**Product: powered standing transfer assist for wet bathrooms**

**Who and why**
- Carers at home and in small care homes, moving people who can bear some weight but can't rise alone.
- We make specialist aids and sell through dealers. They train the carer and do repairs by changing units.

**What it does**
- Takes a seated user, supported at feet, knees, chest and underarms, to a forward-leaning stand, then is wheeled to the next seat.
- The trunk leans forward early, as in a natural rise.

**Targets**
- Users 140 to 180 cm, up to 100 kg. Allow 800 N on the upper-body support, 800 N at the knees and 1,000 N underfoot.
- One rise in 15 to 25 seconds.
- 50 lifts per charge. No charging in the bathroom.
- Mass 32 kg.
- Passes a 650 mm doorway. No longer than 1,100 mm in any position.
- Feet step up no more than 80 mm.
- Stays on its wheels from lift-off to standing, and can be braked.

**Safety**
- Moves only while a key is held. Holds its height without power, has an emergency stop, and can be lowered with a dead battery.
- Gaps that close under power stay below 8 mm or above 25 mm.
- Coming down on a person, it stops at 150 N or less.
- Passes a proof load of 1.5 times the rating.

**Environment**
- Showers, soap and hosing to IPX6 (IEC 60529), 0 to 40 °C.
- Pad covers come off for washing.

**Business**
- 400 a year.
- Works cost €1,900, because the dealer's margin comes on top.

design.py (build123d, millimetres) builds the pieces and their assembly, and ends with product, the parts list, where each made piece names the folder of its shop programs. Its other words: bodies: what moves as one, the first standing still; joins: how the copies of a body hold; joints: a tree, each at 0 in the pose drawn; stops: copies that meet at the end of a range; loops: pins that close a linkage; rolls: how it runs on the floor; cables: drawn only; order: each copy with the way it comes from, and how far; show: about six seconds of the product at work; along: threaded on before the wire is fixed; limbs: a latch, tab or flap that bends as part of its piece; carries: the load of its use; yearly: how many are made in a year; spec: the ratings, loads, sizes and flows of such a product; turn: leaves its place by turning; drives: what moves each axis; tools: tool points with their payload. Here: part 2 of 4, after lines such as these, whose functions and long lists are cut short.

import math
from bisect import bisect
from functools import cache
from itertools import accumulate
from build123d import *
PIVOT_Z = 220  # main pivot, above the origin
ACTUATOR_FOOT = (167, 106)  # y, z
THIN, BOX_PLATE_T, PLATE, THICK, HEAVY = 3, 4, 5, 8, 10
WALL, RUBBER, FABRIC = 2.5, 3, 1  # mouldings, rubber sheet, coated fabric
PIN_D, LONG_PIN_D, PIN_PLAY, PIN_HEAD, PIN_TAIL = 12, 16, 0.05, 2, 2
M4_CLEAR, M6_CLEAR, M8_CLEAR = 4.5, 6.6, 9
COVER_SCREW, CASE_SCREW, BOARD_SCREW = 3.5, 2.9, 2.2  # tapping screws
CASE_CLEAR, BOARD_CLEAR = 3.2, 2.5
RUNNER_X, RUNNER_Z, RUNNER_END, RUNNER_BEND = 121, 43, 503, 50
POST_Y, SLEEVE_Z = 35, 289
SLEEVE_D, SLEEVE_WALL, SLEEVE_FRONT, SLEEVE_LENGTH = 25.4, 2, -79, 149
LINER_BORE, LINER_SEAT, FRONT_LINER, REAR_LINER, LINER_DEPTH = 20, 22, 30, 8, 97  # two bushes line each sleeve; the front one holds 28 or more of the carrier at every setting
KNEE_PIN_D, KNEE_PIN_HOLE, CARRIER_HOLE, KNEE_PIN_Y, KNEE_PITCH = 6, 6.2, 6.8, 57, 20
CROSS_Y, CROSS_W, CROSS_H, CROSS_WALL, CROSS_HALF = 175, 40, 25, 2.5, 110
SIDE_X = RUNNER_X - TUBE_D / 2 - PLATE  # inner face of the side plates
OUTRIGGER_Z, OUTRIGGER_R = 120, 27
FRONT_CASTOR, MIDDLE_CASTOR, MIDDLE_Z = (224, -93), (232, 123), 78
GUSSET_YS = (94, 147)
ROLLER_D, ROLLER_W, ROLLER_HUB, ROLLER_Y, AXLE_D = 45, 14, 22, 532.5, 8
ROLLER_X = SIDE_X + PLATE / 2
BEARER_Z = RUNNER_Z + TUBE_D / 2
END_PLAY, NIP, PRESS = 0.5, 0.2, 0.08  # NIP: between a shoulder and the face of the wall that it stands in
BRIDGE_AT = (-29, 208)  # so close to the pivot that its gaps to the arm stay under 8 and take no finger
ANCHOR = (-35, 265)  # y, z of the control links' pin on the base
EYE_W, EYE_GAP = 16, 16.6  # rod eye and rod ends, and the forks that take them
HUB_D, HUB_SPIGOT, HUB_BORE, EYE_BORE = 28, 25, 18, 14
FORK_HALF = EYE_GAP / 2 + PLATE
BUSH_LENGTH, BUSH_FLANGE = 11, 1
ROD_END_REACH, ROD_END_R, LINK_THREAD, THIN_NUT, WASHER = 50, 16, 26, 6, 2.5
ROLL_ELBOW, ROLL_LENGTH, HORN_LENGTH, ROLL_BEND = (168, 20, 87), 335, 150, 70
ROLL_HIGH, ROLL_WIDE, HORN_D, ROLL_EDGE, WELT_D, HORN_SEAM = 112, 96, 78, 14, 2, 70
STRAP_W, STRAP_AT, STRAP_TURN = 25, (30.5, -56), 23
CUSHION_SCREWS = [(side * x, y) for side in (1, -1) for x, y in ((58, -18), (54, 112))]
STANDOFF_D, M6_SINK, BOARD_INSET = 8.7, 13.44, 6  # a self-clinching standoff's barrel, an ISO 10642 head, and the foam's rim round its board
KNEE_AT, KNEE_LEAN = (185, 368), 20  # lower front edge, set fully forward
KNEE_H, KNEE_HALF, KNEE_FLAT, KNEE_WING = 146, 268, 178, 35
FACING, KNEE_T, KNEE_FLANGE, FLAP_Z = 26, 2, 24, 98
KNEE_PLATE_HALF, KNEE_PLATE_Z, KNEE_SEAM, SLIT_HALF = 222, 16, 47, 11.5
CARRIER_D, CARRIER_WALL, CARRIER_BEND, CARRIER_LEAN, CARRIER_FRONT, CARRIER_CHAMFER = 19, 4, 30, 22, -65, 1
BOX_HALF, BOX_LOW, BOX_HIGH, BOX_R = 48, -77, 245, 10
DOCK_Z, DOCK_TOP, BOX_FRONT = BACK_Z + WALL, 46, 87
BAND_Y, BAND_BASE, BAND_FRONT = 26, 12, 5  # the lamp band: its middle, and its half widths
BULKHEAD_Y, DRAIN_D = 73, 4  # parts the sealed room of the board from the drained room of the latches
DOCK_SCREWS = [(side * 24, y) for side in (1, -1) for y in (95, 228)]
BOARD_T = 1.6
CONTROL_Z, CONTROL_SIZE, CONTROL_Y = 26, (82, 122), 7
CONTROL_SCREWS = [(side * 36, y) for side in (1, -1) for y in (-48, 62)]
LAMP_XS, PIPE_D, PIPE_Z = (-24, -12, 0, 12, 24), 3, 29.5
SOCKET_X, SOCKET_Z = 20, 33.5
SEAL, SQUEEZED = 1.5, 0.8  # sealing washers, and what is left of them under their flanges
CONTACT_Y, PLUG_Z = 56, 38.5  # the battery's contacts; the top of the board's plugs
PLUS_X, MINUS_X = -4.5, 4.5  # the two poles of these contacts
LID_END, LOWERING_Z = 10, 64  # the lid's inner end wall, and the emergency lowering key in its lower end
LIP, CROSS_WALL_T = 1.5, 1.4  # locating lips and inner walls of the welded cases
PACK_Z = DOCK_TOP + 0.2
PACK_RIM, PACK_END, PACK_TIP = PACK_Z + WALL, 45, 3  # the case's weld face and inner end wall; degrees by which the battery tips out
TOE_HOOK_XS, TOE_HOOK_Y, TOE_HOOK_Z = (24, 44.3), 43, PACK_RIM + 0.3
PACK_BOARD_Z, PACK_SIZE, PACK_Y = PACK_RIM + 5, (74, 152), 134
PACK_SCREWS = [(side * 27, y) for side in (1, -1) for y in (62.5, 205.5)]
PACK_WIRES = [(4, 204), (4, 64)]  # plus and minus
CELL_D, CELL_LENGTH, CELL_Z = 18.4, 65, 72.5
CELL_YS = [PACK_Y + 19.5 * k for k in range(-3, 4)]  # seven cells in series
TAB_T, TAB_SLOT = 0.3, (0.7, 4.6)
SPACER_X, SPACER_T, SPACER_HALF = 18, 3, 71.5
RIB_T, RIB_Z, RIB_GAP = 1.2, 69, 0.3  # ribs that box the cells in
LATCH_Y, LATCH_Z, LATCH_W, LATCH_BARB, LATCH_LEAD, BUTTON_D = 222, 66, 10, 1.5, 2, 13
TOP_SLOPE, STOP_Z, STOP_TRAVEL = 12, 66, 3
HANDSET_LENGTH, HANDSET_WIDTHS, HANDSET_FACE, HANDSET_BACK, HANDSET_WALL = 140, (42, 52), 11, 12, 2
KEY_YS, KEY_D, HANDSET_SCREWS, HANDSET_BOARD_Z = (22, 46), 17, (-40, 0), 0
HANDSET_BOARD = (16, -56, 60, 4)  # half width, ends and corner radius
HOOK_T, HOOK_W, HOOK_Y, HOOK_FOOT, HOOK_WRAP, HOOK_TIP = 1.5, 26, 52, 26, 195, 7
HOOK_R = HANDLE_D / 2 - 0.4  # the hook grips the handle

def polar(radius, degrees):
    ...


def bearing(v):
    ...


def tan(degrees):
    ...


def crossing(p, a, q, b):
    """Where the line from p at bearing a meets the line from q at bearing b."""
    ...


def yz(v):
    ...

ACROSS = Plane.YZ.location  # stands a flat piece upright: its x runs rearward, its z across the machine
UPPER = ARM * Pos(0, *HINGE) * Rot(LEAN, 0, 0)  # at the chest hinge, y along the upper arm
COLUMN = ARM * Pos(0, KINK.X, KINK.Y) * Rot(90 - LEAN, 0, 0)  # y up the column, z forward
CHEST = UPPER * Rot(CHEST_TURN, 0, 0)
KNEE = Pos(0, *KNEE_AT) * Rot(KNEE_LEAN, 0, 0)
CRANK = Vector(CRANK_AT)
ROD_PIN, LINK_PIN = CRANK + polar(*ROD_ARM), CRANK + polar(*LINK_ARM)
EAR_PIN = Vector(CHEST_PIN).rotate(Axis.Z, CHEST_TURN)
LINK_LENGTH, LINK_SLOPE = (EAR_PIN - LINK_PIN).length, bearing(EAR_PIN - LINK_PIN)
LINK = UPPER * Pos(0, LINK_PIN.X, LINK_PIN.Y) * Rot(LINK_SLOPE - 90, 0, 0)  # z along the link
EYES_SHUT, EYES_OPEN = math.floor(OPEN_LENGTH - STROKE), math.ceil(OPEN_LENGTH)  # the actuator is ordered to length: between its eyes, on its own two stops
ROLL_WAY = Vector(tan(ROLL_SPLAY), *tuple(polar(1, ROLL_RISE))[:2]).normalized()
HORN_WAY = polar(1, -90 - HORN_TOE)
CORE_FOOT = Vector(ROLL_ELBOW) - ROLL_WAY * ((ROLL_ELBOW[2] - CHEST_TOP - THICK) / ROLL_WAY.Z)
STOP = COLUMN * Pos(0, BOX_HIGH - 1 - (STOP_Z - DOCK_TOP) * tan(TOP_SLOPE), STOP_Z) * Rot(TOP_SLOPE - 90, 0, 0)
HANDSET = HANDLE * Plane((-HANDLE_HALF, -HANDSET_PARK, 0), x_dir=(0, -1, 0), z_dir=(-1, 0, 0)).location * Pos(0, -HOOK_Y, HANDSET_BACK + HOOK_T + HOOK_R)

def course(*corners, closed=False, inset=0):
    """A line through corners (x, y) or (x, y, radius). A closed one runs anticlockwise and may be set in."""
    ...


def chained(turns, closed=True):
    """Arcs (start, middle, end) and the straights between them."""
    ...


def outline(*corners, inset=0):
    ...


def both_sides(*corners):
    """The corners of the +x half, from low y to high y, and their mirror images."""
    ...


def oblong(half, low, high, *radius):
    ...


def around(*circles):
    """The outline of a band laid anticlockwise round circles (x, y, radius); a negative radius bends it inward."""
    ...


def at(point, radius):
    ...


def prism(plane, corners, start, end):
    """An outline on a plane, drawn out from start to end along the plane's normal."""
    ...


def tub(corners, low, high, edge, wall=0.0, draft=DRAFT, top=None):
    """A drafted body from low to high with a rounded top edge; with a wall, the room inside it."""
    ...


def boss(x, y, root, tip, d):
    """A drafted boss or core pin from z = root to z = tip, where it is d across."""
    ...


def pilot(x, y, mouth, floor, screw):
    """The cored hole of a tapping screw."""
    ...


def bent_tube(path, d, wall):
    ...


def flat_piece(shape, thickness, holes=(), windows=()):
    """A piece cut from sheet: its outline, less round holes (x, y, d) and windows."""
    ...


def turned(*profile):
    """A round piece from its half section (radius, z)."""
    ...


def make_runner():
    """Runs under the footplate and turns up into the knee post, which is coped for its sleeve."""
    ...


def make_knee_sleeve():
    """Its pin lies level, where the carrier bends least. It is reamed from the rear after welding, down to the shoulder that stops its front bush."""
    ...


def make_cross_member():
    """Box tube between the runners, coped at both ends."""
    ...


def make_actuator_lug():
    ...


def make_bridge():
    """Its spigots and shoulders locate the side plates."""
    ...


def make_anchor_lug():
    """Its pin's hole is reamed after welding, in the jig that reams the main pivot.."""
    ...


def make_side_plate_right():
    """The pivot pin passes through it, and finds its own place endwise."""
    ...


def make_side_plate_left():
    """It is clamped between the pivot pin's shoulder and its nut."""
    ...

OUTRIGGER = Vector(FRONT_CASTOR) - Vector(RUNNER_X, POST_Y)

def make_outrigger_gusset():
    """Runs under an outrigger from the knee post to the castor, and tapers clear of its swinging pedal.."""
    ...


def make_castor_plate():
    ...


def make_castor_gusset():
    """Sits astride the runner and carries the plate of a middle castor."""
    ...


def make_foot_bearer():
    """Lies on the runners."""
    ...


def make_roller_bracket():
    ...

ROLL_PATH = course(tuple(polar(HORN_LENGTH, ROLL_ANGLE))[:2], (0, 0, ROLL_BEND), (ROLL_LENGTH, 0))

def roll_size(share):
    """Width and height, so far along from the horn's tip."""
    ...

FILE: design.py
def piping(wide, high, z=0.0):
    """An oval of piping cord, so wide and high along its middle."""
    path = Edge.make_ellipse(high / 2, wide / 2).moved(Pos(0, 0, z))
    with BuildPart() as cord:
        with BuildSketch(Plane(path @ 0, z_dir=path % 0)):
            Circle(WELT_D / 2)
        sweep(path=path)
    return cord.part


def welt(wide, high):
    """The piped seam round an end of a roll's cover; the end lies at z = 0."""
    back = ROLL_EDGE - (ROLL_EDGE + WELT_D / 2 - 0.2) * math.sqrt(0.5)
    return piping(wide - 2 * back, high - 2 * back, -back)


def make_horn_seam():
    """The piped seam round the root of a horn."""
    return piping(*(size + WELT_D - 0.4 for size in roll_size(HORN_SEAM / ROLL_PATH.length)))


CUSHION_PLAN = both_sides((30, -50, 60), (78, -92, 16), (110, 20, 120), (126, 92, 90), (126, 169, 26))
CUSHION_SIDE = [(-120, -10), (200, -10), (200, 54), (60, 111, 260), (-120, 114)]
HEM_WINDOW, HEM_Z = oblong(68, -28, 122, 10), THICK  # the hem lies on the feet of the rolls, and leaves the board's standoffs free
CUSHION_Z = HEM_Z + FABRIC


@cache
def cushion_body(inset=0):
    """Thick under the breastbone, scooped at the neck."""
    with BuildPart() as body:
        add(tub(CUSHION_PLAN, HEM_Z, 125, 0, inset))
        extrude(Plane.YZ * outline(*CUSHION_SIDE, inset=inset), 150, both=True, mode=Mode.INTERSECT)
        fillet([edge for edge in body.edges() if edge.bounding_box().min.Z > 40], 11 - inset)
    return body.part


def make_cushion_board():
    """Backs the whole cushion."""
    return flat_piece(outline(*CUSHION_PLAN, inset=BOARD_INSET), THIN, [(x, y, STANDOFF_D) for x, y in CUSHION_SCREWS])


def make_chest_cushion():
    """Closed-skin foam, bonded all over to the board that is let into its underside."""
    with BuildPart() as cushion:
        add(cushion_body(FABRIC))
        split(bisect_by=Plane.XY.offset(CUSHION_Z))
        extrude(Plane.XY.offset(CUSHION_Z) * outline(*CUSHION_PLAN, inset=BOARD_INSET - 0.5), THIN, dir=(0, 0, 1), mode=Mode.SUBTRACT)
    return cushion.part


def make_chest_cover():
    with BuildPart() as cover:
        add(cushion_body())
        add(cushion_body(FABRIC), mode=Mode.SUBTRACT)
    return cover.part


def make_chest_hem():
    """Sewn into the rim of the cover; the zip that opens it for washing is left out."""
    return flat_piece(outline(*CUSHION_PLAN, inset=FABRIC), FABRIC, windows=[outline(*HEM_WINDOW)])


def make_chest_strap():
    """Sewn on the front of the cover, it is drawn round the chest plate; its hook-and-loop tape is left out."""
    front, under = -FABRIC / 2, -THICK - FABRIC / 2
    path = Plane.YZ * course((front, 30), (front, HEM_Z - 2, 3), (22, under, 3), (44, under))
    with BuildPart() as strap:
        with BuildSketch(Plane.XY.offset(30)):
            with Locations((0, front)):
                Rectangle(STRAP_W, FABRIC)
        sweep(path=path)
    return strap.part


# ================================================================ knee pad
CARRIER_DEPTH = FACING - CARRIER_D / 2
CARRIER_KNEE = yz((KNEE * Pos(0, CARRIER_DEPTH, 48)).position)
CARRIER_PATH = [(CARRIER_FRONT, SLEEVE_Z), at(crossing(Vector(0, SLEEVE_Z), 0, CARRIER_KNEE, 90 - CARRIER_LEAN), CARRIER_BEND), at(CARRIER_KNEE, CARRIER_BEND), tuple(CARRIER_KNEE + polar(76, 90 + KNEE_LEAN))[:2]]
CARRIER_HOLES = [KNEE_PIN_Y - k * KNEE_PITCH for k in range(3)]  # at the first, the lowered arm guard stays 27 off the pad


def make_knee_carrier():
    """Its chamfer leads it into the bushes."""
    with BuildPart() as carrier:
        add(bent_tube(course(*CARRIER_PATH), CARRIER_D, CARRIER_WALL))
        chamfer([face.outer_wire().edge() for face in carrier.faces().filter_by(GeomType.PLANE)], CARRIER_CHAMFER)
        with Locations(*[(y, SLEEVE_Z) for y in CARRIER_HOLES]):
            Cylinder(CARRIER_HOLE / 2, 2 * CARRIER_D, mode=Mode.SUBTRACT)
    return carrier.part


def knee_line(depth, half, radius=0):
    """The pad's front in plan, so far behind its face and out to half: flat, with a wing each side."""
    kink = KNEE_FLAT - depth * tan(KNEE_WING / 2)
    right = [(kink, depth, radius) if radius else (kink, depth), (half, depth + (half - kink) * tan(KNEE_WING))]
    return [(-x, *rest) for x, *rest in right[::-1]] + right


KNEE_FLANGE_HALF, KNEE_BEND, KNEE_WINDOW = 167, 3, (62, 32)  # half sizes of the window between the knees


def make_knee_plate():
    """Lies between facing and cushion."""
    front = knee_line(FACING, KNEE_PLATE_HALF, KNEE_BEND + KNEE_T)
    rear = knee_line(FACING + KNEE_T, KNEE_PLATE_HALF - KNEE_T * math.sin(math.radians(KNEE_WING)), KNEE_BEND)
    low, high, tip, root = KNEE_PLATE_Z, KNEE_H - KNEE_PLATE_Z, FACING + KNEE_FLANGE, KNEE_BEND + KNEE_T
    channel = [(FACING, low, root), (tip, low), (tip, low + KNEE_T), (FACING + KNEE_T, low + KNEE_T, KNEE_BEND), (FACING + KNEE_T, high - KNEE_T, KNEE_BEND), (tip, high - KNEE_T), (tip, high), (FACING, high, root)]
    with BuildPart() as plate:
        extrude(Plane.XY.offset(low + root + 1) * outline(*front, *rear[::-1]), high - low - 2 * root - 2, dir=(0, 0, 1))
        extrude(Plane.YZ * outline(*channel), KNEE_FLANGE_HALF, both=True)
        add(prism(Plane.XZ, oblong(KNEE_WINDOW[0], KNEE_H / 2 - KNEE_WINDOW[1], KNEE_H / 2 + KNEE_WINDOW[1], 20), 0, -2 * FACING), mode=Mode.SUBTRACT)
    return plate.part


KNEE_PLAN = both_sides((KNEE_FLAT, 0, 30), (KNEE_HALF + 6, (KNEE_HALF + 6 - KNEE_FLAT) * tan(KNEE_WING), 14), (200, 142, 40), (140, 106, 70))


@cache
def knee_pad(inset=0):
    with BuildPart() as pad:
        extrude(Plane.XY.offset(inset) * outline(*KNEE_PLAN, inset=inset), KNEE_H - 2 * inset, dir=(0, 0, 1))
        fillet(pad.edges().group_by(Axis.Z)[0] + pad.edges().group_by(Axis.Z)[-1], 10 - inset)
    return pad.part


def before_knee_plate(depth=FACING):
    return prism(Plane.XY, [(-320, -60), (320, -60), *knee_line(depth, 320, KNEE_BEND + KNEE_T - depth + FACING)[::-1]], -40, KNEE_H + 40)


def carrier_slits(half, depth, *radius):
    """Where the carriers leave the pad."""
    return [prism(Plane.XY, [(x - half, -5), (x + half, -5), (x + half, depth, *radius), (x - half, depth, *radius)], -5, KNEE_SEAM + 1) for x in (RUNNER_X, -RUNNER_X)]


def carrier_beds():
    """A slit and a groove for each carrier."""
    grooves = [prism(Plane.XZ, [(x - 9.8, 40), (x + 9.8, 40), (x + 9.8, 127, 3), (x - 9.8, 127, 3)], CARRIER_D + 0.3 - FACING, -FACING - 1) for x in (RUNNER_X, -RUNNER_X)]
    return carrier_slits(SLIT_HALF, FACING + 1) + grooves


def knee_plate_bed():
    """Room for the plate, and a groove for each of its flanges."""
    low, high = KNEE_PLATE_Z - 0.5, KNEE_H - KNEE_PLATE_Z + 0.5
    groove = lambda z, way: [(FACING, z), (FACING + KNEE_FLANGE + 0.5, z), (FACING + KNEE_FLANGE + 0.5, z + way * 3.5), (FACING, z + way * 6)][::way]
    bed = before_knee_plate(FACING + KNEE_T) & prism(Plane.XY, oblong(KNEE_PLATE_HALF + 1, 0, 150), low, high)
    return bed.fuse(*[prism(Plane.YZ, groove(z, way), -KNEE_FLANGE_HALF - 1, KNEE_FLANGE_HALF + 1) for z, way in ((low, 1), (high, -1))])


def make_knee_facing():
    """Foam that pads the front of the plate, slit for the carriers."""
    with BuildPart() as facing:
        add(knee_pad(FABRIC))
        add(before_knee_plate(), mode=Mode.INTERSECT)
        add(carrier_beds(), mode=Mode.SUBTRACT)
    return facing.part


def make_knee_cushion():
    """Closed-skin foam with an ear at each end that keeps the knees in."""
    with BuildPart() as cushion:
        add(knee_pad(FABRIC))
        add(before_knee_plate(), mode=Mode.SUBTRACT)
        add(knee_plate_bed(), mode=Mode.SUBTRACT)
    return cushion.part


def make_knee_cover():
    """Drawn over the pad from above."""
    with BuildPart() as cover:
        add(knee_pad())
        add(knee_pad(FABRIC), mode=Mode.SUBTRACT)
        split(bisect_by=Plane.XY.offset(KNEE_SEAM))
    return cover.part


def knee_hem_room(inset=0):
    return knee_pad(inset).cut(*carrier_slits(SLIT_HALF - FABRIC + inset, FACING - FABRIC + inset, 6 + inset)).split(Plane.XY.offset(KNEE_SEAM), Keep.BOTTOM)


def make_knee_hem():
    """Closes the cover from below, and lines the slits for the carriers. The zip in its seam is left out."""
    with BuildPart() as hem:
        add(knee_hem_room())
        add(knee_hem_room(FABRIC), mode=Mode.SUBTRACT)
    return hem.part


def make_knee_flap():
    """Sewn on along its top edge; it hangs over the cover's front, slit for the carriers."""
    outer, inner = knee_line(-FABRIC, KNEE_HALF - 18, 30 + FABRIC), knee_line(0, KNEE_HALF - 18 - FABRIC * math.sin(math.radians(KNEE_WING)), 30)
    with BuildPart() as flap:
        extrude(Plane.XY.offset(8) * outline(*outer, *inner[::-1]), FLAP_Z - 8, dir=(0, 0, 1))
        with BuildSketch(Plane.XZ):
            with Locations((RUNNER_X, 0), (-RUNNER_X, 0)):
                add(outline(*both_sides((11.5, 0), (10.5, 50), (1, FLAP_Z - 6))))
        extrude(amount=2 * FABRIC, both=True, mode=Mode.SUBTRACT)
    return flap.part


# ================================================================ controller
BOX_PLAN = oblong(BOX_HALF, BOX_LOW, BOX_HIGH, BOX_R)
FRONT_PLAN = oblong(BOX_HALF - 0.7, BOX_LOW + 0.7, BOX_HIGH - 1, BOX_R)
SEAM_GAP = 0.15
ROOM_HALF = BOX_HALF - 0.75 - WALL  # inside lid and battery case, at their rims


def dock_body(wall=0.0):
    return tub(BOX_PLAN, DOCK_Z, DOCK_TOP, 0, wall, draft=1)


@cache
def front_body(wall=0.0):
    """Lid, lamp band and battery case share this outer form."""
    top = oblong(BOX_HALF - 0.7, BOX_LOW + 3, BOX_HIGH - 1 - (BOX_FRONT - DOCK_TOP) * (tan(TOP_SLOPE) - tan(1)), BOX_R)
    return tub(FRONT_PLAN, DOCK_TOP, BOX_FRONT, 8, wall, draft=1, top=top)


def band_flank(z, way, beyond=0.0):
    """Where the band's upper (1) or lower (-1) flank lies at height z."""
    return BAND_Y + way * (beyond + BAND_BASE + (BAND_FRONT - BAND_BASE) * (z - DOCK_TOP) / (BOX_FRONT - DOCK_TOP))


def band_wedge(beyond=0.0, low=DOCK_TOP - 5, high=BOX_FRONT + 5):
    return prism(Plane.YZ, [(band_flank(z, way, beyond), z) for z, way in ((low, -1), (low, 1), (high, 1), (high, -1))], -70, 70)


def past_band(way, beyond, opening=0):
    """All that lies above (1) or below (-1) the band; the gap may open toward the front by some degrees."""
    low, high = [(band_flank(z, way, beyond + (z - DOCK_TOP) * tan(opening)), z) for z in (DOCK_TOP - 40, BOX_FRONT + 40)]
    return prism(Plane.YZ, [low, (way * 300, low[1]), (way * 300, high[1]), high][::way], -90, 90)


def cross_wall(y, rim):
    """An end wall inside a lid or case, which closes its rim in one plane for welding."""
    half, root = CROSS_WALL_T / 2, CROSS_WALL_T / 2 + (BOX_FRONT - rim) * tan(0.5)
    return prism(Plane.YZ, [(y - half, rim), (y + half, rim), (y + root, BOX_FRONT), (y - root, BOX_FRONT)], -60, 60) & front_body(WALL / 2)


def locating_lip(corners, z):
    """Stands at z, just inside a rim with these corners."""
    return Solid.extrude(Plane.XY.offset(z) * (outline(*corners, inset=SEAM_GAP) - outline(*corners, inset=SEAM_GAP + LIP)), (0, 0, LIP))


def toe_hooks():
    """Two lips on the band's flank, under which the battery's toe slides.."""
    root, z = band_flank(TOE_HOOK_Z, 1) - 1.5, TOE_HOOK_Z
    side = [(root, z), (TOE_HOOK_Y - 1, z), (TOE_HOOK_Y, z + 0.7), (TOE_HOOK_Y, z + 2), (root, z + 2.5)]
    return [prism(Plane.YZ, side, *sorted(way * x for x in TOE_HOOK_XS)) for way in (1, -1)]


def latch_slots():
    """Openings for the battery's latches, with a lead-in."""
    rim = lambda x, z, lead: course(*[(x + u, LATCH_Y + v, r) for u, v, r in oblong(3, -LATCH_W / 2 - 0.5 - lead, LATCH_W / 2 + 0.5 + lead, 0.5)], closed=True).moved(Pos(0, 0, z))
    return [Solid.make_loft([rim(side * (LATCH_X - 2.8), z, lead) for z, lead in ((DOCK_TOP - WALL - 0.5, 0), (DOCK_TOP - 1, 0), (DOCK_TOP, 1))], ruled=True) for side in (1, -1)]


def dock_room(wall):
    ridge = tub(oblong(BOX_HALF - 0.7, 0, 60, BOX_R), DOCK_TOP - WALL - 1, BOX_FRONT, 8, wall, draft=1) & band_wedge(-wall)
    return dock_body(wall).fuse(ridge)


def dock_wells(wall=0.0):
    return [boss(x, y, DOCK_TOP - 0.5 if wall else DOCK_TOP + 5, DOCK_Z + WALL - wall, 9 + 2 * min(wall, 2)) for x, y in DOCK_SCREWS]


def dock_blank():
    """The grey body as moulded: it houses the control board, shows its lamps, and is the battery's seat."""
    under = DOCK_TOP - WALL
    with BuildPart() as dock:
        add(dock_body())
        add(front_body() & band_wedge())
        add(dock_room(WALL), mode=Mode.SUBTRACT)
        add(toe_hooks())
        add(locating_lip(both_sides((ROOM_HALF, BOX_LOW + 0.8 + WALL, BOX_R - WALL), (ROOM_HALF, LID_END - CROSS_WALL_T / 2, 2)), DOCK_TOP))
        add(prism(Plane.YZ, [(BULKHEAD_Y - 1, DOCK_Z), (BULKHEAD_Y + 1, DOCK_Z), (BULKHEAD_Y + 1.3, under + 1), (BULKHEAD_Y - 1.3, under + 1)], 1.5 - BOX_HALF, BOX_HALF - 1.5))
        add(dock_wells(WALL))
        add(dock_wells(), mode=Mode.SUBTRACT)
        for x, y in CONTROL_SCREWS:
            add(boss(x, y, under + 1, CONTROL_Z + BOARD_T, 2 * CASE_SCREW))
            add(pilot(x, y, CONTROL_Z + BOARD_T, under + 0.5, CASE_SCREW), mode=Mode.SUBTRACT)
        with BuildSketch(Plane.XY.offset(under - 0.5)):
            add(outline(*oblong(30, BOX_LOW + 12, 6, 5)))
            add(outline(*oblong(8.1, CONTACT_Y - 4.1, CONTACT_Y + 4.1, 1)))
        extrude(amount=WALL + 0.5, mode=Mode.SUBTRACT)
        add(latch_slots(), mode=Mode.SUBTRACT)
        with Locations(*[(x, BAND_Y, BOX_FRONT) for x in LAMP_XS]):
            Hole(PIPE_D / 2 + 0.03, WALL + 0.5)
        with Locations(*[(x, y, DOCK_Z + WALL) for x, y in DOCK_SCREWS]):
            Hole(M4_CLEAR / 2, WALL)
    return dock.part


def socket_seat(side):
    """On the dock's lower wall, z outward."""
    return Pos(side * SOCKET_X, BOX_LOW + (SOCKET_Z - DOCK_Z) * tan(1), SOCKET_Z) * Rot(89, 0, 0)


SOCKET_THREADS = {1: 12, -1: 8}  # motor on the right, handset on the left: neither plug fits the other socket


def make_dock():
    with BuildPart() as dock:
        add(dock_blank())
        for side, d in SOCKET_THREADS.items():
            with Locations(socket_seat(side)):
                Cylinder(d / 2 + 0.1, 3 * WALL, mode=Mode.SUBTRACT)
    return dock.part


def make_dock_back():
    """Closes the dock; its lip locates it for welding, and a hole drains the room of the latches."""
    with BuildPart() as back:
        extrude(outline(*BOX_PLAN), WALL, dir=(0, 0, 1))
        with BuildSketch(Plane.XY.offset(WALL)):
            add(outline(*BOX_PLAN, inset=WALL + SEAM_GAP))
            add(outline(*BOX_PLAN, inset=WALL + SEAM_GAP + LIP), mode=Mode.SUBTRACT)
            with Locations((0, BULKHEAD_Y)):
                Rectangle(2 * BOX_HALF, 3, mode=Mode.SUBTRACT)
        extrude(amount=LIP)
        with Locations(*[(x, y, WALL) for x, y in DOCK_SCREWS]):
            Hole(M4_CLEAR / 2)
        with Locations((0, BULKHEAD_Y + DRAIN_D, WALL)):
            Hole(DRAIN_D / 2)
    return back.part


LID_SLOPE = 4.2  # of the lid's lower end
LOWERING_SEAT = Pos(0, BOX_LOW + 0.7 + (LOWERING_Z - DOCK_TOP) * tan(LID_SLOPE), LOWERING_Z) * Rot(90 - LID_SLOPE, 0, 0)


def control_lid_blank():
    with BuildPart() as lid:
        add(front_body())
        add(front_body(WALL), mode=Mode.SUBTRACT)
        add(past_band(-1, 0.3), mode=Mode.INTERSECT)
        add(cross_wall(LID_END, DOCK_TOP))
    return lid.part


def make_control_lid():
    """Welded on the dock's deck, over its lip; drilled after moulding for the emergency lowering key."""
    with BuildPart() as lid:
        add(control_lid_blank())
        with Locations(LOWERING_SEAT):
            Cylinder(6.1, 3 * WALL, mode=Mode.SUBTRACT)
    return lid.part


def make_control_board():
    w, h = CONTROL_SIZE
    return flat_piece(outline(*oblong(w / 2, -h / 2, h / 2, 3)), BOARD_T, [(x, y - CONTROL_Y, CASE_CLEAR) for x, y in CONTROL_SCREWS])


def make_light_pipe():
    with BuildPart() as pipe:
        Cylinder(PIPE_D / 2, BOX_FRONT + 0.5 - PIPE_Z, align=(Align.CENTER, Align.CENTER, Align.MIN))
    return pipe.part


# ================================================================ battery
LATCH_X, LATCH_ROOT, LATCH_SCREW_X = 41.5, 77, 31  # outer face of the latch's leaf, top of its foot, its screw
POCKET = (LATCH_SCREW_X - 12, LATCH_Y - 10)  # inner corner of a latch's pocket


def latch_wall(side):
    """Parts the wet pocket of a latch from the cells."""
    def plan(half, z):
        x, y = POCKET
        corners = [(x - half, y - half), (60, y - half), (60, y + half), (x + half, y + half), (x + half, 260), (x - half, 260)]
        return course(*[(side * u, v) for u, v in corners][::side], closed=True).moved(Pos(0, 0, z))

    wall = Solid.make_loft([plan(CROSS_WALL_T / 2, PACK_RIM), plan(CROSS_WALL_T / 2 + 0.35, BOX_FRONT)], ruled=True)
    return wall & front_body(WALL / 2)


def cell_ribs(side):
    """Ribs at both ends of each cell and of each spacer take the cells' weight in a knock.."""
    end, x = CELL_LENGTH / 2 + TAB_T + RIB_GAP, SPACER_X + SPACER_T / 2
    boxes = [*[(end, BOX_HALF - 2.5, y - RIB_T / 2, y + RIB_T / 2) for y in CELL_YS],
             *[(x - RIB_T / 2, x + RIB_T / 2, *ends) for ends in ((PACK_END, PACK_Y - SPACER_HALF - RIB_GAP), (PACK_Y + SPACER_HALF + RIB_GAP, POCKET[1]))]]
    rim = lambda x0, x1, y0, y1, z, inset: course(*[(side * u, v) for u, v in ((x0, y0), (x1, y0), (x1, y1), (x0, y1))][::side], closed=True, inset=inset).moved(Pos(0, 0, z))
    return [Solid.make_loft([rim(*box, RIB_Z, 0), rim(*box, BOX_FRONT - 2, -0.15)], ruled=True) & front_body(WALL / 2) for box in boxes]


def battery_case_blank():
    with BuildPart() as case:
        add(front_body())
        add(front_body(WALL), mode=Mode.SUBTRACT)
        add(past_band(1, 0.3, PACK_TIP), mode=Mode.INTERSECT)
        add(cross_wall(PACK_END, DOCK_TOP))
        split(bisect_by=Plane.XY.offset(PACK_RIM))
        for side in (1, -1):
            add([latch_wall(side), *cell_ribs(side)])
            add(boss(side * LATCH_SCREW_X, LATCH_Y, BOX_FRONT - 1, LATCH_ROOT, 6))
            add(pilot(side * LATCH_SCREW_X, LATCH_Y, LATCH_ROOT, BOX_FRONT - WALL + 0.5, CASE_SCREW), mode=Mode.SUBTRACT)
    return case.part


def make_battery_case():
    """Drilled after moulding for the stop switch and the two release buttons."""
    with BuildPart() as case:
        add(battery_case_blank())
        with Locations(COLUMN.inverse() * STOP):
            Cylinder(8.1, 4 * WALL, mode=Mode.SUBTRACT)
        with Locations(*[Pos(side * (BOX_HALF - 2), LATCH_Y, LATCH_Z) * Rot(0, 90, 0) for side in (1, -1)]):
            Cylinder(BUTTON_D / 2 + 0.5, 8, mode=Mode.SUBTRACT)
    return case.part


def battery_floor():
    """A flat plate that runs on past the case's end wall as a tapered toe."""
    toe = band_flank(PACK_Z, 1, 0.3)
    return front_body() & prism(Plane.YZ, [(toe, PACK_Z), (BOX_HIGH, PACK_Z), (BOX_HIGH, PACK_RIM), (toe + 2.5, PACK_RIM), (toe, PACK_RIM - 1)], -60, 60)


def make_battery_back():
    """The case's rim is welded on its flat face, round a locating lip."""
    x, y = (v - CROSS_WALL_T / 2 for v in POCKET)
    room = both_sides((ROOM_HALF - 0.1, PACK_END + CROSS_WALL_T / 2 + 0.1, 2), (ROOM_HALF - 0.1, y, 2), (x, y), (x, BOX_HIGH - WALL - 2, 2))
    with BuildPart() as back:
        add(battery_floor())
        add(locating_lip(room, PACK_RIM))
        for x, y in PACK_SCREWS:
            add(boss(x, y, PACK_RIM - 1, PACK_BOARD_Z, 5))
            add(pilot(x, y, PACK_BOARD_Z, PACK_RIM - 0.8, BOARD_SCREW), mode=Mode.SUBTRACT)
        with BuildSketch(Plane.XY.offset(PACK_Z)):
            add(outline(*oblong(10.1, CONTACT_Y - 6.1, CONTACT_Y + 6.1, 1)))
            with Locations(*[(side * (LATCH_X - 1.7), LATCH_Y) for side in (1, -1)]):
                RectangleRounded(7.6, LATCH_W + 1, 0.5)
        extrude(amount=WALL, mode=Mode.SUBTRACT)
    return back.part


def make_battery_latch():
    """A leaf with a release button."""
    catch, inner, barb = DOCK_TOP - WALL - 0.3, LATCH_X - 3, LATCH_X + LATCH_BARB
    side = [(inner, catch - 5), (LATCH_X - 0.4, catch - 5), (barb, catch - 0.8), (barb, catch), (LATCH_X, catch), (LATCH_X, LATCH_ROOT, 2), (LATCH_SCREW_X - 5, LATCH_ROOT), (LATCH_SCREW_X - 5, LATCH_ROOT - 3), (inner, LATCH_ROOT - 3, 1)]
    with BuildPart() as latch:
        extrude(Plane.XZ * outline(*side), LATCH_W / 2, both=True)
        add(prism(Plane.YZ, both_sides((LATCH_W / 2 - LATCH_LEAD, catch - 5), (LATCH_W / 2, catch - 1.5), (LATCH_W / 2, LATCH_ROOT)), 0, BOX_HALF), mode=Mode.INTERSECT)
        with BuildSketch(Plane.YZ.offset(inner)):
            with Locations((0, LATCH_Z)):
                Circle(BUTTON_D / 2)
        extrude(amount=BOX_HALF - 0.5 - inner)
        chamfer(latch.edges().group_by(Axis.X)[-1], 0.8)
        with Locations((LATCH_SCREW_X, 0, LATCH_ROOT)):
            Hole(CASE_CLEAR / 2, 3)
    return latch.part


TAP_XS = [(-1) ** (k + 1) * (CELL_LENGTH + TAB_T) / 2 for k in range(8)]
TAP_YS = [CELL_YS[0], *[(a + b) / 2 for a, b in zip(CELL_YS, CELL_YS[1:])], CELL_YS[-1]]


def make_battery_board():
    w, h = PACK_SIZE
    slots = [outline(*[(x + dx, y - PACK_Y + dy, r) for dx, dy, r in oblong(TAB_SLOT[0] / 2, -TAB_SLOT[1] / 2, TAB_SLOT[1] / 2, TAB_SLOT[0] / 2)]) for x, y in zip(TAP_XS, TAP_YS)]
    return flat_piece(outline(*oblong(w / 2, -h / 2, h / 2, 3)), BOARD_T, [*[(x, y - PACK_Y, BOARD_CLEAR) for x, y in PACK_SCREWS], *[(x, y - PACK_Y, 2.15) for x, y in PACK_WIRES]], slots)


def cell_strip(half):
    """Spot welded on the cells; its tail is soldered into the board."""
    tail = PACK_BOARD_Z - 1.2 - CELL_Z
    return flat_piece(outline(*both_sides((2, tail, 0.5), (2, -4, 0.8), (half, -4, 1), (half, 4, 1))), TAB_T)


def make_cell_link():
    return cell_strip(14)


def make_cell_tab():
    return cell_strip(4.5)


def make_cell_spacer():
    """Holds the cells apart; it stands on the board at its ends, and is bonded to the case along its top."""
    end, foot, top = SPACER_HALF, PACK_BOARD_Z + BOARD_T - CELL_Z, BOX_FRONT - WALL - CELL_Z
    shape = outline((-end, foot), (7 - end, foot), (9 - end, -top, 1), (end - 9, -top, 1), (end - 7, foot), (end, foot), (end, top, 3), (-end, top, 3))
    gaps = [outline(*oblong(end - 12, -4, 4))]
    return flat_piece(shape, SPACER_T, [(y - PACK_Y, 0, CELL_D + 0.1) for y in CELL_YS], gaps)


KEY_PLAN, KEY_CROWN, KEY_RIM, KEY_TOP, KEY_WALL = oblong(39, -17, 17, 6), oblong(39, -17, 13, 6), STOP_TRAVEL + 0.5, 14, 2
KEY_LIP, KEY_POCKET_X = 11, 27  # the lip over the finger pocket in each end of the key, and the pocket's floor
PLUNGER, PLUNGER_HEAD, GUIDE = 8, (30, 12, 2), (-21, 5.5)  # square stem, its head, and the ends of its guide


def stop_key_body(wall=0.0):
    return tub(KEY_PLAN, KEY_RIM, KEY_TOP, 2.5, wall, draft=6, top=KEY_CROWN)


def finger_pockets():
    arch = [(-13.5, 0), (14, 0), (9.5, KEY_LIP, 2), (-12.5, KEY_LIP, 2)]
    return [prism(Plane.YZ, arch, side * (KEY_POCKET_X + 2), side * 70) for side in (1, -1)]


def make_stop_key():
    """The red key over the battery, bonded between two ribs on the head of the stop switch's plunger.
    Pushed home, its rim comes down to the case and leaves a pocket 8 high at each end, where a fingertip hooks under the lip and pulls it out to reset."""
    under = KEY_TOP - KEY_WALL
    floor = [(KEY_POCKET_X - 1.2, KEY_RIM), (KEY_POCKET_X, KEY_RIM), (KEY_POCKET_X + 0.15, under + 1), (KEY_POCKET_X - 1.35, under + 1)]
    with BuildPart() as key:
        add(stop_key_body())
        add(stop_key_body(KEY_WALL), mode=Mode.SUBTRACT)
        add(finger_pockets(), mode=Mode.SUBTRACT)
        add([prism(Plane.XZ, [(side * x, z) for x, z in floor][::side], -20, 20) & stop_key_body(KEY_WALL / 2) for side in (1, -1)])
        with BuildSketch(Plane.XY.offset(under - PLUNGER_HEAD[2])):
            with Locations(*[(0, way * (PLUNGER_HEAD[1] / 2 + 0.7)) for way in (1, -1)]):
                Rectangle(2 * KEY_POCKET_X - 1, 1.2)
        extrude(amount=PLUNGER_HEAD[2] + 0.5)
    return key.part


# ================================================================ handset
HANDSET_PLAN = both_sides((HANDSET_WIDTHS[0] / 2, -HANDSET_LENGTH / 2, 13), (HANDSET_WIDTHS[1] / 2, HANDSET_LENGTH / 2, 20))
REBATE = 1.1  # the wall that is left at the seam
RELIEF_D, LEAD_HOLE = 7, 6.4  # the halves squeeze the bend guard on the lead


def handset_shell(height, wall=0.0):
    return tub(HANDSET_PLAN, 0, height, 6, wall, draft=3)

def lead_hole():
    return Solid.make_cylinder(LEAD_HOLE / 2, 8, Plane((0, -HANDSET_LENGTH / 2 - 2, 0), z_dir=(0, 1, 0)))


def make_handset_front():
    under, seat = HANDSET_FACE - HANDSET_WALL, HANDSET_BOARD_Z + BOARD_T
    with BuildPart() as front:
        add(handset_shell(HANDSET_FACE))
        add(handset_shell(HANDSET_FACE, HANDSET_WALL), mode=Mode.SUBTRACT)
        with BuildSketch():
            add(outline(*HANDSET_PLAN, inset=REBATE))
            add(outline(*oblong(5.8, -HANDSET_LENGTH, 0)), mode=Mode.SUBTRACT)
        extrude(amount=1.2, mode=Mode.SUBTRACT)
        add(lead_hole(), mode=Mode.SUBTRACT)
        for y in HANDSET_SCREWS:
            add(boss(0, y, under + 1, seat, 2 * BOARD_SCREW))
            add(pilot(0, y, seat, under + 0.5, BOARD_SCREW), mode=Mode.SUBTRACT)
        with Locations(*[(0, y, HANDSET_FACE) for y in KEY_YS]):
            Hole(KEY_D / 2 + 0.3, HANDSET_WALL + 0.5)
    return front.part


def make_handset_back():
    """Welded to the front; its lip locates it."""
    with BuildPart() as back:
        add(handset_shell(HANDSET_BACK))
        add(handset_shell(HANDSET_BACK, HANDSET_WALL), mode=Mode.SUBTRACT)
        with BuildSketch():
            add(outline(*HANDSET_PLAN, inset=REBATE + 0.1))
            add(outline(*HANDSET_PLAN, inset=HANDSET_WALL), mode=Mode.SUBTRACT)
            add(outline(*oblong(6, -HANDSET_LENGTH, 0)), mode=Mode.SUBTRACT)
        extrude(amount=-1)
        add(boss(0, sum(KEY_YS) / 2, HANDSET_BACK - 1, -HANDSET_BOARD_Z, 2.4))  # post behind the keys
        add(lead_hole(), mode=Mode.SUBTRACT)
    return back.part


def make_handset_board():
    return flat_piece(outline(*oblong(*HANDSET_BOARD)), BOARD_T, [(0, y, BOARD_CLEAR) for y in HANDSET_SCREWS])


def keypad_blank(wall=0.0):
    high = HANDSET_FACE - HANDSET_WALL
    mat = tub(oblong(14, KEY_YS[0] - 13, KEY_YS[1] + 13, 6), HANDSET_BOARD_Z + BOARD_T, high, 0, wall)
    return mat.fuse(*[boss(0, y, high - 2, HANDSET_FACE + 1.5 - wall, KEY_D - 2 * wall) for y in KEY_YS])


def make_keypad():
    """Two soft hollow keys on one mat, which is bonded all round into the handset's front."""
    with BuildPart() as pad:
        add(keypad_blank())
        fillet(pad.edges().group_by(Axis.Z)[-1], 1.2)
        add(keypad_blank(1.6), mode=Mode.SUBTRACT)
        for y in KEY_YS:
            add(boss(0, y, HANDSET_FACE + 0.5, HANDSET_BOARD_Z + BOARD_T + 1.8, 4))
    return pad.part


def make_handset_hook():
    """Springs over the loop handle and grips it."""
    centre, inner, outer = Vector(0, HOOK_T + HOOK_R), HOOK_R, HOOK_R + HOOK_T
    arc = lambda r: [centre + polar(r, HOOK_WRAP * share - 90) for share in (0, 0.5, 1)]
    tips, feet = [[arc(r)[2] + polar(HOOK_TIP, HOOK_WRAP)] * 3 for r in (outer, inner)], [[Vector(-HOOK_FOOT, z)] * 3 for z in (HOOK_T, 0)]
    with BuildPart() as hook:
        extrude(Plane.YZ * Face(chained([arc(outer), *tips, arc(inner)[::-1], *feet])), HOOK_W / 2, both=True)
    return hook.part


# ================================================================ bought units
RING_AT, RING_LENGTH, RING_D, WIPER_AT = 299, 39, 44, 341
ROD_D, ROD_LENGTH, ROD_PLAY = 28, 300, 0.1
ROD_NUT_D, ROD_NUT_LENGTH = 32, 20  # the spindle nut on the rod's tail


def make_actuator_case():
    """Sealed actuator: worm gearbox, motor square to the spindle, outer tube and wiper."""
    with BuildPart() as case:
        with BuildSketch(Plane.XY.offset(16)):
            add(outline(*oblong(47, -54, 47, 20)))
        extrude(amount=156)
        fillet(case.edges().group_by(Axis.Z)[-1] + case.edges().group_by(Axis.Z)[0], 12)
        for side in (1, -1):  # a step at each shoulder
            add(prism(Plane.YZ, [(-60, 136), (14, 136, 8), (40, 172), (-60, 172)], side * 45.5, side * 50), mode=Mode.SUBTRACT)
        with BuildSketch(Plane.XY.offset(42)):  # flange of the housing's gasket
            add(outline(*oblong(48.5, -55, 48.5, 21)))
        extrude(amount=5)
        with BuildSketch(Plane.XZ.offset(30)):
            add(around((9, 54, 36), (-24, 54, 20)))
        extrude(amount=114)
        fillet(case.edges().group_by(Axis.Y)[0], 10)
        with BuildSketch(Plane.XZ.offset(128)):  # seam of the motor's end cap
            add(around((9, 54, 37), (-24, 54, 21)) - around((9, 54, 35), (-24, 54, 19)))
        extrude(amount=1.2, mode=Mode.SUBTRACT)
        with BuildSketch(Plane.XZ.offset(144)):  # the cap's screw heads
            with Locations((9, 54)), PolarLocations(21, 4, 45):
                Circle(3)
                RegularPolygon(1.5, 6, mode=Mode.SUBTRACT)
        extrude(amount=1.5)
        with BuildSketch(Plane.XZ.offset(140)):  # cable gland
            with Locations((-22, 54)):
                Circle(6.5)
        extrude(amount=16)
        with Locations(*[(side * 47, 12, 45) for side in (1, -1)], (0, 47, 45)):  # screw bosses
            Cylinder(5, 22)
        add(turned((0, 160), (27, 160), (25, 192), (20.5, 192), (20.5, RING_AT), (18, RING_AT), (18, RING_AT + RING_LENGTH), (20.5, RING_AT + RING_LENGTH), (19.5, WIPER_AT), (0, WIPER_AT)))
        with BuildSketch(Plane.YZ):  # slotted foot
            add(around((0, 0, 13), (14, 20, 0), (-14, 20, 0)))
            Circle(PIN_D / 2, mode=Mode.SUBTRACT)
        extrude(amount=FORK_HALF, both=True)
        Box(THICK + 2 * END_PLAY, 40, 31, mode=Mode.SUBTRACT)
        with Locations((0, 0, WIPER_AT)):
            Hole((ROD_D + ROD_PLAY) / 2, WIPER_AT - (EYES_SHUT - ROD_LENGTH))
        with BuildSketch(Plane.XY.offset(EYES_SHUT - ROD_LENGTH)):  # the nut's way, whose floor and shoulder are the actuator's own end stops
            Circle((ROD_NUT_D + ROD_PLAY) / 2)
        extrude(amount=EYES_OPEN - EYES_SHUT + ROD_NUT_LENGTH, mode=Mode.SUBTRACT)
    return case.part


def make_actuator_ring():
    """Turned by hand, the collar winds the rod down without power."""
    with BuildPart() as ring:
        with BuildSketch(Plane.XY.offset(RING_AT + 0.1)):
            Circle(RING_D / 2)
            Circle(18.1, mode=Mode.SUBTRACT)
            with PolarLocations(RING_D / 2 + 3, 12):
                Circle(4, mode=Mode.SUBTRACT)
        extrude(amount=RING_LENGTH - 0.2)
    return ring.part


def make_actuator_rod():
    with BuildPart() as rod:
        with BuildSketch(Plane.XY.offset(-30)):
            Circle(ROD_D / 2)
        extrude(amount=30 - ROD_LENGTH)
        with BuildSketch(Plane.XY.offset(-ROD_LENGTH)):
            Circle(ROD_NUT_D / 2)
        extrude(amount=ROD_NUT_LENGTH)
        with BuildSketch(Plane.YZ):
            add(around((0, 0, 12), (-11, -31, 0), (11, -31, 0)))
            Circle(EYE_BORE / 2, mode=Mode.SUBTRACT)
        extrude(amount=EYE_W / 2, both=True)
    return rod.part


# wheel diameter, height of the mounting face, trail, width, width of a tyre, diameter of the swivel, thread, its length
FRONT = (100, OUTRIGGER_Z, 31, 78, 18, 46, 12, 17)
MIDDLE = (75, MIDDLE_Z, 26, 66, 15, 32, 10, HEAVY)


def castor_stem(size):
    wheel, top, _, _, _, swivel, thread, length = size
    ring = top - (top - wheel) / 3 - 1.5
    return turned((0, wheel * 0.55), (5, wheel * 0.55), (5, ring), (swivel / 2, ring), (swivel / 2, top - 1), (swivel / 2 - 1, top), (thread / 2, top), (thread / 2, top + length), (0, top + length))


def castor_body(size):
    wheel, top, trail, width, tyre, swivel, _, _ = size
    ring, gap = top - (top - wheel) / 3 - 1.7, width / 2 - tyre - 1
    with BuildPart() as body:
        with BuildSketch(Plane.YZ):
            add(around((-trail, wheel / 2, wheel * 0.43), (swivel / 2 - 12, wheel * 0.55, 8), (swivel / 2 - 10, ring - 6, 6), (-12, ring - 6, 6)))
        extrude(amount=gap, both=True)
        add(turned((0, wheel * 0.5), (gap - 6, wheel * 0.5), (gap - 1.5, wheel * 0.6), (gap - 1, ring - 14), (swivel / 2 + 0.1, ring - 9), (swivel / 2, ring), (0, ring)))
        with Locations((0, 0, ring)):
            Hole(5.05, ring - wheel * 0.55 + 0.2)
        with Locations(Pos(0, -trail, wheel / 2) * Rot(0, 90, 0)):
            Cylinder(4.05, width, mode=Mode.SUBTRACT)
    return body.part


def castor_wheels(size):
    """Both wheel discs and their axle."""
    wheel, _, _, width, tyre, _, _, _ = size
    r, out = wheel * 0.42, width / 2
    half = [(4, out - tyre), (r, out - tyre), (r, out - 1), (r - 2, out), (wheel * 0.2, out + 1), (wheel * 0.19, out + 0.3), (wheel * 0.18, out + 1.2), (0, out + 1.6)]
    return turned(*[(x, -z) for x, z in half[::-1]], *half)


def castor_tyre(size):
    wheel, tyre = size[0], size[4]
    return turned((wheel * 0.42, -tyre / 2), (wheel / 2, -tyre / 2, 4), (wheel / 2, tyre / 2, 4), (wheel * 0.42, tyre / 2))


def castor_pedal(size):
    """The brake pedal rides on the hood: its toe plate locks, its round-topped tab releases."""
    wheel, _, _, width, tyre, _, _, _ = size
    hood_r, gap = wheel * 0.43 + 0.1, width / 2 - tyre - 4
    with BuildPart() as pedal:
        with BuildSketch(Plane.YZ):
            add(outline(*[tuple(polar(r, a))[:2] for r, a in ((10, 180), (wheel * 0.62, 122), (wheel * 0.64, 128), (wheel * 0.5, 143), (wheel * 0.5, 160), (wheel * 0.52, 176), (wheel * 0.56, 190), (wheel * 0.5, 208))]))
            Circle(hood_r, mode=Mode.SUBTRACT)
        extrude(amount=gap, both=True)
        add(prism(Plane.XZ, both_sides((gap, -wheel / 2), (gap, wheel * 0.52, gap - 2)), 0, wheel), mode=Mode.INTERSECT)
        add(prism(Plane.YZ, [(-wheel * 0.68, wheel * 0.06), (-wheel * 0.52, -wheel * 0.1), (-wheel * 0.48, wheel * 0.06)], -1.5, 1.5))  # rib under the toe plate
        with BuildSketch(Plane.XY.offset(wheel * 0.05)):
            add(outline(*both_sides((gap + 10, -wheel * 0.74, gap + 1), (gap + 10, -wheel * 0.515), (gap, -wheel * 0.515), (gap, -wheel * 0.47))))
        extrude(amount=wheel * 0.055, dir=(0, 0, 1))
    return pedal.part


def make_rear_roller():
    r, bore = ROLLER_D / 2, AXLE_D / 2
    return turned((bore, 0), (8, 0), (8, ROLLER_HUB - ROLLER_W), (r, ROLLER_HUB - ROLLER_W, 3), (r, ROLLER_HUB, 3), (bore, ROLLER_HUB))


def flanged_bush(bore, outside, length, flange_d, flange):
    return turned((bore / 2, -length), (outside / 2 - 0.4, -length), (outside / 2, 0.8 - length), (outside / 2, 0), (flange_d / 2, 0), (flange_d / 2, flange), (bore / 2, flange))


def make_front_liner():
    """A plain bush in a knee sleeve; it leaves its carrier 1 of play, which takes up what the two weldments are out."""
    r, bore = (LINER_SEAT + PRESS) / 2, LINER_BORE / 2
    return turned((bore, 0), (r - 0.1, 0), (r, 0.6), (r, FRONT_LINER), (bore + 0.3, FRONT_LINER), (bore, FRONT_LINER - 0.6))


def make_rod_end():
    """DIN ISO 12240-4, series K, M12 female; its shank points to +z."""
    with BuildPart() as end:
        with BuildSketch(Plane.YZ):
            Circle(ROD_END_R)
        extrude(amount=6, both=True)
        Cylinder(8, EYE_W, rotation=(0, 90, 0))
        add(turned((0, 10), (5, 10), (5.8, 17), (8.7, 24), (8.7, ROD_END_REACH - 7), (11, ROD_END_REACH - 6), (11, ROD_END_REACH), (0, ROD_END_REACH)))
        Cylinder(PIN_D / 2, 2 * EYE_W, rotation=(0, 90, 0), mode=Mode.SUBTRACT)
        with Locations((0, 0, ROD_END_REACH)):
            Hole(6, 22)
    return end.part


def tube_plug(d, wall, cap):
    """Its ribs, 1 mm over the bore, fold back in the tube; they are drawn as a plain shank."""
    r = (d + PRESS) / 2 - wall
    return turned((0, -12), (r - 0.6, -12), (r, -10), (r, 0), (d / 2, 0), (d / 2, cap, cap * 0.7), (0, cap))


def make_knee_pin():
    """Ball-lock pin with a pull ring; its balls are left out."""
    r = KNEE_PIN_D / 2
    with BuildPart() as pin:
        add(turned((0, -37), (r - 1, -37), (r, -35), (r, 0), (5.5, 0), (5.5, 12, 2), (0, 12)))
        with Locations((0, 0, 19)):
            Torus(10, 1.3, rotation=(0, 90, 0))
    return pin.part


def socket(d):
    r = d / 2
    return turned((0, -12), (r, -12), (r, SEAL * SQUEEZED), (r + 2, SEAL * SQUEEZED), (r + 2, 2.5), (r, 2.5), (r, 11), (0, 11))


def plug(d):
    r = d / 2
    return turned((r, 3), (r + 1.5, 3), (r + 1.5, 14), (r + 0.5, 15), (r + 0.5, 24), (d / 4 + 1, 33), (0, 33), (0, 11.2), (r, 11.2))


LOWERING_TRAVEL = 1.5


def make_lowering_switch():
    return turned((0, -16), (5, -16), (5, -12), (6, -12), (6, SEAL * SQUEEZED), (8, SEAL * SQUEEZED), (7.5, 4), (4.05, 4), (4.05, -6 - LOWERING_TRAVEL), (0, -6 - LOWERING_TRAVEL))


def make_lowering_key():
    return turned((0, -6), (4, -6), (4, 5, 0.8), (0, 5))


def make_dock_contact():
    """Flush in the deck; its two sprung pins are drawn pressed home by the battery."""
    with BuildPart() as contact:
        extrude(outline(*oblong(8.1, -4.1, 4.1, 1)), 9, dir=(0, 0, -1))
        with Locations((0, 0, -WALL - 0.75)):
            Box(20, 12, 1.5)
        with BuildSketch():
            with Locations((MINUS_X, 0), (PLUS_X, 0)):
                Circle(2)
        extrude(amount=PACK_Z - DOCK_TOP)
    return contact.part


def make_battery_contact():
    """One flat block for both poles, flush with the battery's back."""
    with BuildPart() as contact:
        extrude(outline(*oblong(10.1, -6.1, 6.1, 1)), 5, dir=(0, 0, 1))
        with Locations((0, 0, WALL + 0.75)):
            Box(24, 14.5, 1.5)
    return contact.part


def make_stop_switch():
    """Its long guide lets the wide key be hit at either end."""
    with BuildPart() as switch:
        add(turned((0, -26), (7, -26), (7, -14), (8, -14), (8, SEAL * SQUEEZED), (10, SEAL * SQUEEZED), (9.5, 2.4), (7, 2.4), (7, GUIDE[1]), (0, GUIDE[1])))
        with BuildSketch(Plane.XY.offset(GUIDE[0] - STOP_TRAVEL)):
            Rectangle(PLUNGER + 0.1, PLUNGER + 0.1)
        extrude(amount=GUIDE[1] - GUIDE[0] + STOP_TRAVEL, mode=Mode.SUBTRACT)
    return switch.part


def make_stop_plunger():
    top = KEY_TOP - KEY_WALL
    with BuildPart() as plunger:
        with BuildSketch(Plane.XY.offset(GUIDE[0])):
            Rectangle(PLUNGER, PLUNGER)
        extrude(amount=top - GUIDE[0])
        with Locations((0, 0, top - PLUNGER_HEAD[2] / 2)):
            Box(*PLUNGER_HEAD)
    return plunger.part


def make_strain_relief():
    r = RELIEF_D / 2
    return turned((2, -4), (5, -4), (5, -HANDSET_WALL - 0.3), (r, -HANDSET_WALL - 0.3), (r, 0.1), (5, 0.1), (3, 20), (2, 20))


def make_lead_clip():
    """Push-in clip with an eye for the handset's lead."""
    under = -BOX_PLATE_T
    with BuildPart() as clip:
        add(turned((0, under - 4), (2, under - 4), (3, under - 0.5), (3, under), (2.45, under), (2.45, 0), (5, 0), (5, 2), (0, 2)))
        with Locations((0, 0, 5.5)):
            Cylinder(4.5, 7, rotation=(90, 0, 0))
            Cylinder(2.3, 12, rotation=(90, 0, 0), mode=Mode.SUBTRACT)
    return clip.part


def make_cell():
    return turned((0, 0), (CELL_D / 2, 0, 0.4), (CELL_D / 2, 63.8, 0.4), (3.3, 63.8), (3.3, CELL_LENGTH), (0, CELL_LENGTH))


# ================================================================ standard parts
def round_head_screw(d, length, head_d, head_h, key):
    with BuildPart() as screw:
        add(turned((0, -length), (d / 2 - 0.4, -length), (d / 2, 0.5 - length), (d / 2, 0), (head_d / 2, 0), (head_d / 2, head_h * 0.3), (head_d * 0.38, head_h * 0.75), (head_d * 0.22, head_h), (0, head_h)))
        with BuildSketch(Plane.XY.offset(head_h)):
            RegularPolygon(key / 2, 6, major_radius=False)
        extrude(amount=-head_h * 0.6, mode=Mode.SUBTRACT)
    return screw.part


def countersunk_screw(d, length, key):
    head = 1.12 * d
    with BuildPart() as screw:
        add(turned((0, -length), (d / 2 - 0.4, -length), (d / 2, 0.5 - length), (d / 2, d / 2 - head), (head, 0), (0, 0)))
        with BuildSketch():
            RegularPolygon(key / 2, 6, major_radius=False)
        extrude(amount=-0.4 * d, mode=Mode.SUBTRACT)
    return screw.part


def nut(thread, across, height):
    with BuildPart() as piece:
        with BuildSketch():
            RegularPolygon(across / 2, 6, major_radius=False)
            Circle(thread / 2, mode=Mode.SUBTRACT)
        extrude(amount=height)
    return piece.part


def make_cap_nut():
    with BuildPart() as piece:
        add(nut(12, 18, 9.6))
        add(turned((6, 9), (8.55, 9), (8.55, 24, 8.5), (0, 24), (0, 14.4), (6, 14.4)))
    return piece.part


def make_lock_nut():
    with BuildPart() as piece:
        add(nut(4, 7, 3.2))
        add(turned((2, 3), (3.3, 3), (3.3, 3.2), (2.8, 5), (2, 5)))
    return piece.part


def make_roll_bolt():
    with BuildPart() as bolt:
        with BuildSketch():
            RegularPolygon(6.5, 6, major_radius=False)
        extrude(amount=5.3)
        Cylinder(4, 18, align=(Align.CENTER, Align.CENTER, Align.MAX))
    return bolt.part


def washer(bore, outside, thickness):
    return turned((bore / 2, 0), (outside / 2, 0), (outside / 2, thickness), (bore / 2, thickness))


def e_clip(groove, outside, thickness):
    with BuildPart() as clip:
        with BuildSketch():
            Circle(outside / 2)
            Circle(groove / 2, mode=Mode.SUBTRACT)
            Polygon((0, 0), (outside, -outside * 0.7), (outside, outside * 0.7), align=None, mode=Mode.SUBTRACT)
        extrude(amount=thickness)
    return clip.part


# ================================================================ assembly
SIDES = (1, -1)
UNDER, SEATED = Rot(180, 0, 0), Pos(0, 0, SEAL * (SQUEEZED - 1) / 2)
GUARD = COLUMN * Rot(0, 180, 0)
HANDSET_REAR = HANDSET * Rot(0, 180, 0)
AT_CRANK, AT_ROD, AT_LINK, AT_EAR = (UPPER * Pos(0, p.X, p.Y) for p in (CRANK, ROD_PIN, LINK_PIN, EAR_PIN))
AT_PIVOT, AT_FOOT, AT_ANCHOR = Pos(0, 0, PIVOT_Z), Pos(0, *ACTUATOR_FOOT), Pos(0, *ANCHOR)
LONG_PINS, MIDDLE_PINS, SHORT_PINS = (AT_CRANK, UPPER), (AT_ROD, AT_ANCHOR), (AT_LINK, AT_EAR, AT_FOOT)
MOTOR_PLUG, HANDSET_PLUG, LOWERING = COLUMN * socket_seat(1), COLUMN * socket_seat(-1), COLUMN * LOWERING_SEAT
FRONT_CASTORS = [Pos(side * FRONT_CASTOR[0], FRONT_CASTOR[1]) * Rot(0, 0, turn) for side, turn in ((1, 0), (-1, 10))]
MIDDLE_CASTORS = [Pos(side * MIDDLE_CASTOR[0], MIDDLE_CASTOR[1]) for side in SIDES]
ROLLER_AXLES = [Pos(side * ROLLER_X, ROLLER_Y, ROLLER_D / 2) for side in SIDES]
LINK_END = LINK * Pos(0, 0, LINK_LENGTH) * UNDER


def out(side, x=0.0):
    """At x to one side, with z pointing to that side."""
    return Pos(side * x, 0, 0) * Rot(0, side * 90, 0)


def upright(side, x, thickness):
    """A flat piece standing at one side, its inner face at x."""
    return Pos(x if side > 0 else -x - thickness, 0, 0) * ACROSS


def handed(side):
    return Rot(0, 0, 90 - side * 90)


def sided(side, v):
    return Vector(side * Vector(v).X, Vector(v).Y, Vector(v).Z)


def axle_of(size):
    return Pos(0, -size[2], size[0] / 2)


def roll_place(side):
    return CHEST * Plane(sided(side, ROLL_ELBOW), x_dir=sided(side, ROLL_WAY), z_dir=sided(side, ROLL_WAY).cross(sided(side, HORN_WAY))).location


def core_place(side):
    return CHEST * Plane(sided(side, CORE_FOOT), x_dir=sided(side, ROLL_WAY * ROLL_WAY.Z - Vector(0, 0, 1)), z_dir=sided(side, ROLL_WAY)).location


def copies(places, piece):
    return [place * piece for place in places]


if __name__ == "__main__":
    m4 = lambda length: round_head_screw(4, length, 7.6, 2.2, 2.5)
    m6 = lambda length: round_head_screw(6, length, 10.5, 3.3, 4)
    m8 = lambda length: round_head_screw(8, length, 14, 4.4, 5)
    assembly = Compound(children=[
        *copies([Pos(s * RUNNER_X, 0, 0) * ACROSS for s in SIDES], make_runner()),  # Runner
        *copies([Pos(s * RUNNER_X, SLEEVE_FRONT, SLEEVE_Z) * Rot(-90, 0, 0) for s in SIDES], make_knee_sleeve()),  # Knee sleeve
        Pos(0, CROSS_Y, RUNNER_Z) * Rot(90, 0, 0) * make_cross_member(),  # Cross member-1
        Pos(-THICK / 2, CROSS_Y, RUNNER_Z) * ACROSS * make_actuator_lug(),  # Actuator lug-1
        Pos(SIDE_X, 0, PIVOT_Z) * make_side_plate_right(),  # Side plate right-1
        Pos(-SIDE_X, 0, PIVOT_Z) * make_side_plate_left(),  # Side plate left-1
        *copies([Pos(s * RUNNER_X, POST_Y, OUTRIGGER_Z) * Rot(0, 0, bearing(sided(s, OUTRIGGER))) * Rot(90, 0, 0) * Pos(0, 0, -PLATE / 2) for s in SIDES], make_outrigger_gusset()),  # Outrigger gusset
        Pos(0, *BRIDGE_AT) * out(1) * make_bridge(),  # Bridge-1
        *copies([Pos(0, *BRIDGE_AT) * upright(s, EYE_GAP / 2, PLATE) for s in SIDES], make_anchor_lug()),  # Anchor lug
        *copies([Pos(s * RUNNER_X, y + PLATE * (s > 0), RUNNER_Z) * handed(s) * Rot(90, 0, 0) for s in SIDES for y in GUSSET_YS], make_castor_gusset()),  # Castor gusset
        *copies([Pos(s * MIDDLE_CASTOR[0], MIDDLE_CASTOR[1], MIDDLE_Z) * handed(s) for s in SIDES], make_castor_plate()),  # Castor plate
        Pos(0, 0, BEARER_Z) * make_foot_bearer(),  # Foot bearer-1
        *copies([Pos(0, ROLLER_Y, ROLLER_D / 2) * upright(s, SIDE_X, PLATE) for s in SIDES], make_roller_bracket()),  # Roller bracket
        *copies([Pos(s * RUNNER_X, SLEEVE_FRONT + SLEEVE_LENGTH - LINER_DEPTH, SLEEVE_Z) * Rot(-90, 0, 0) for s in SIDES], make_front_liner()),  # Front liner
        *copies([Pos(s * RUNNER_X, SLEEVE_FRONT + SLEEVE_LENGTH, SLEEVE_Z) * Rot(-90, 0, 0) for s in SIDES], flanged_bush(LINER_BORE, LINER_SEAT + PRESS, REAR_LINER, 25, BUSH_FLANGE)),  # Rear liner
        *copies([Pos(s * RUNNER_X, SLEEVE_FRONT, SLEEVE_Z) * Rot(90, 0, 0) for s in SIDES], tube_plug(SLEEVE_D, SLEEVE_WALL, 5)),  # Sleeve cap
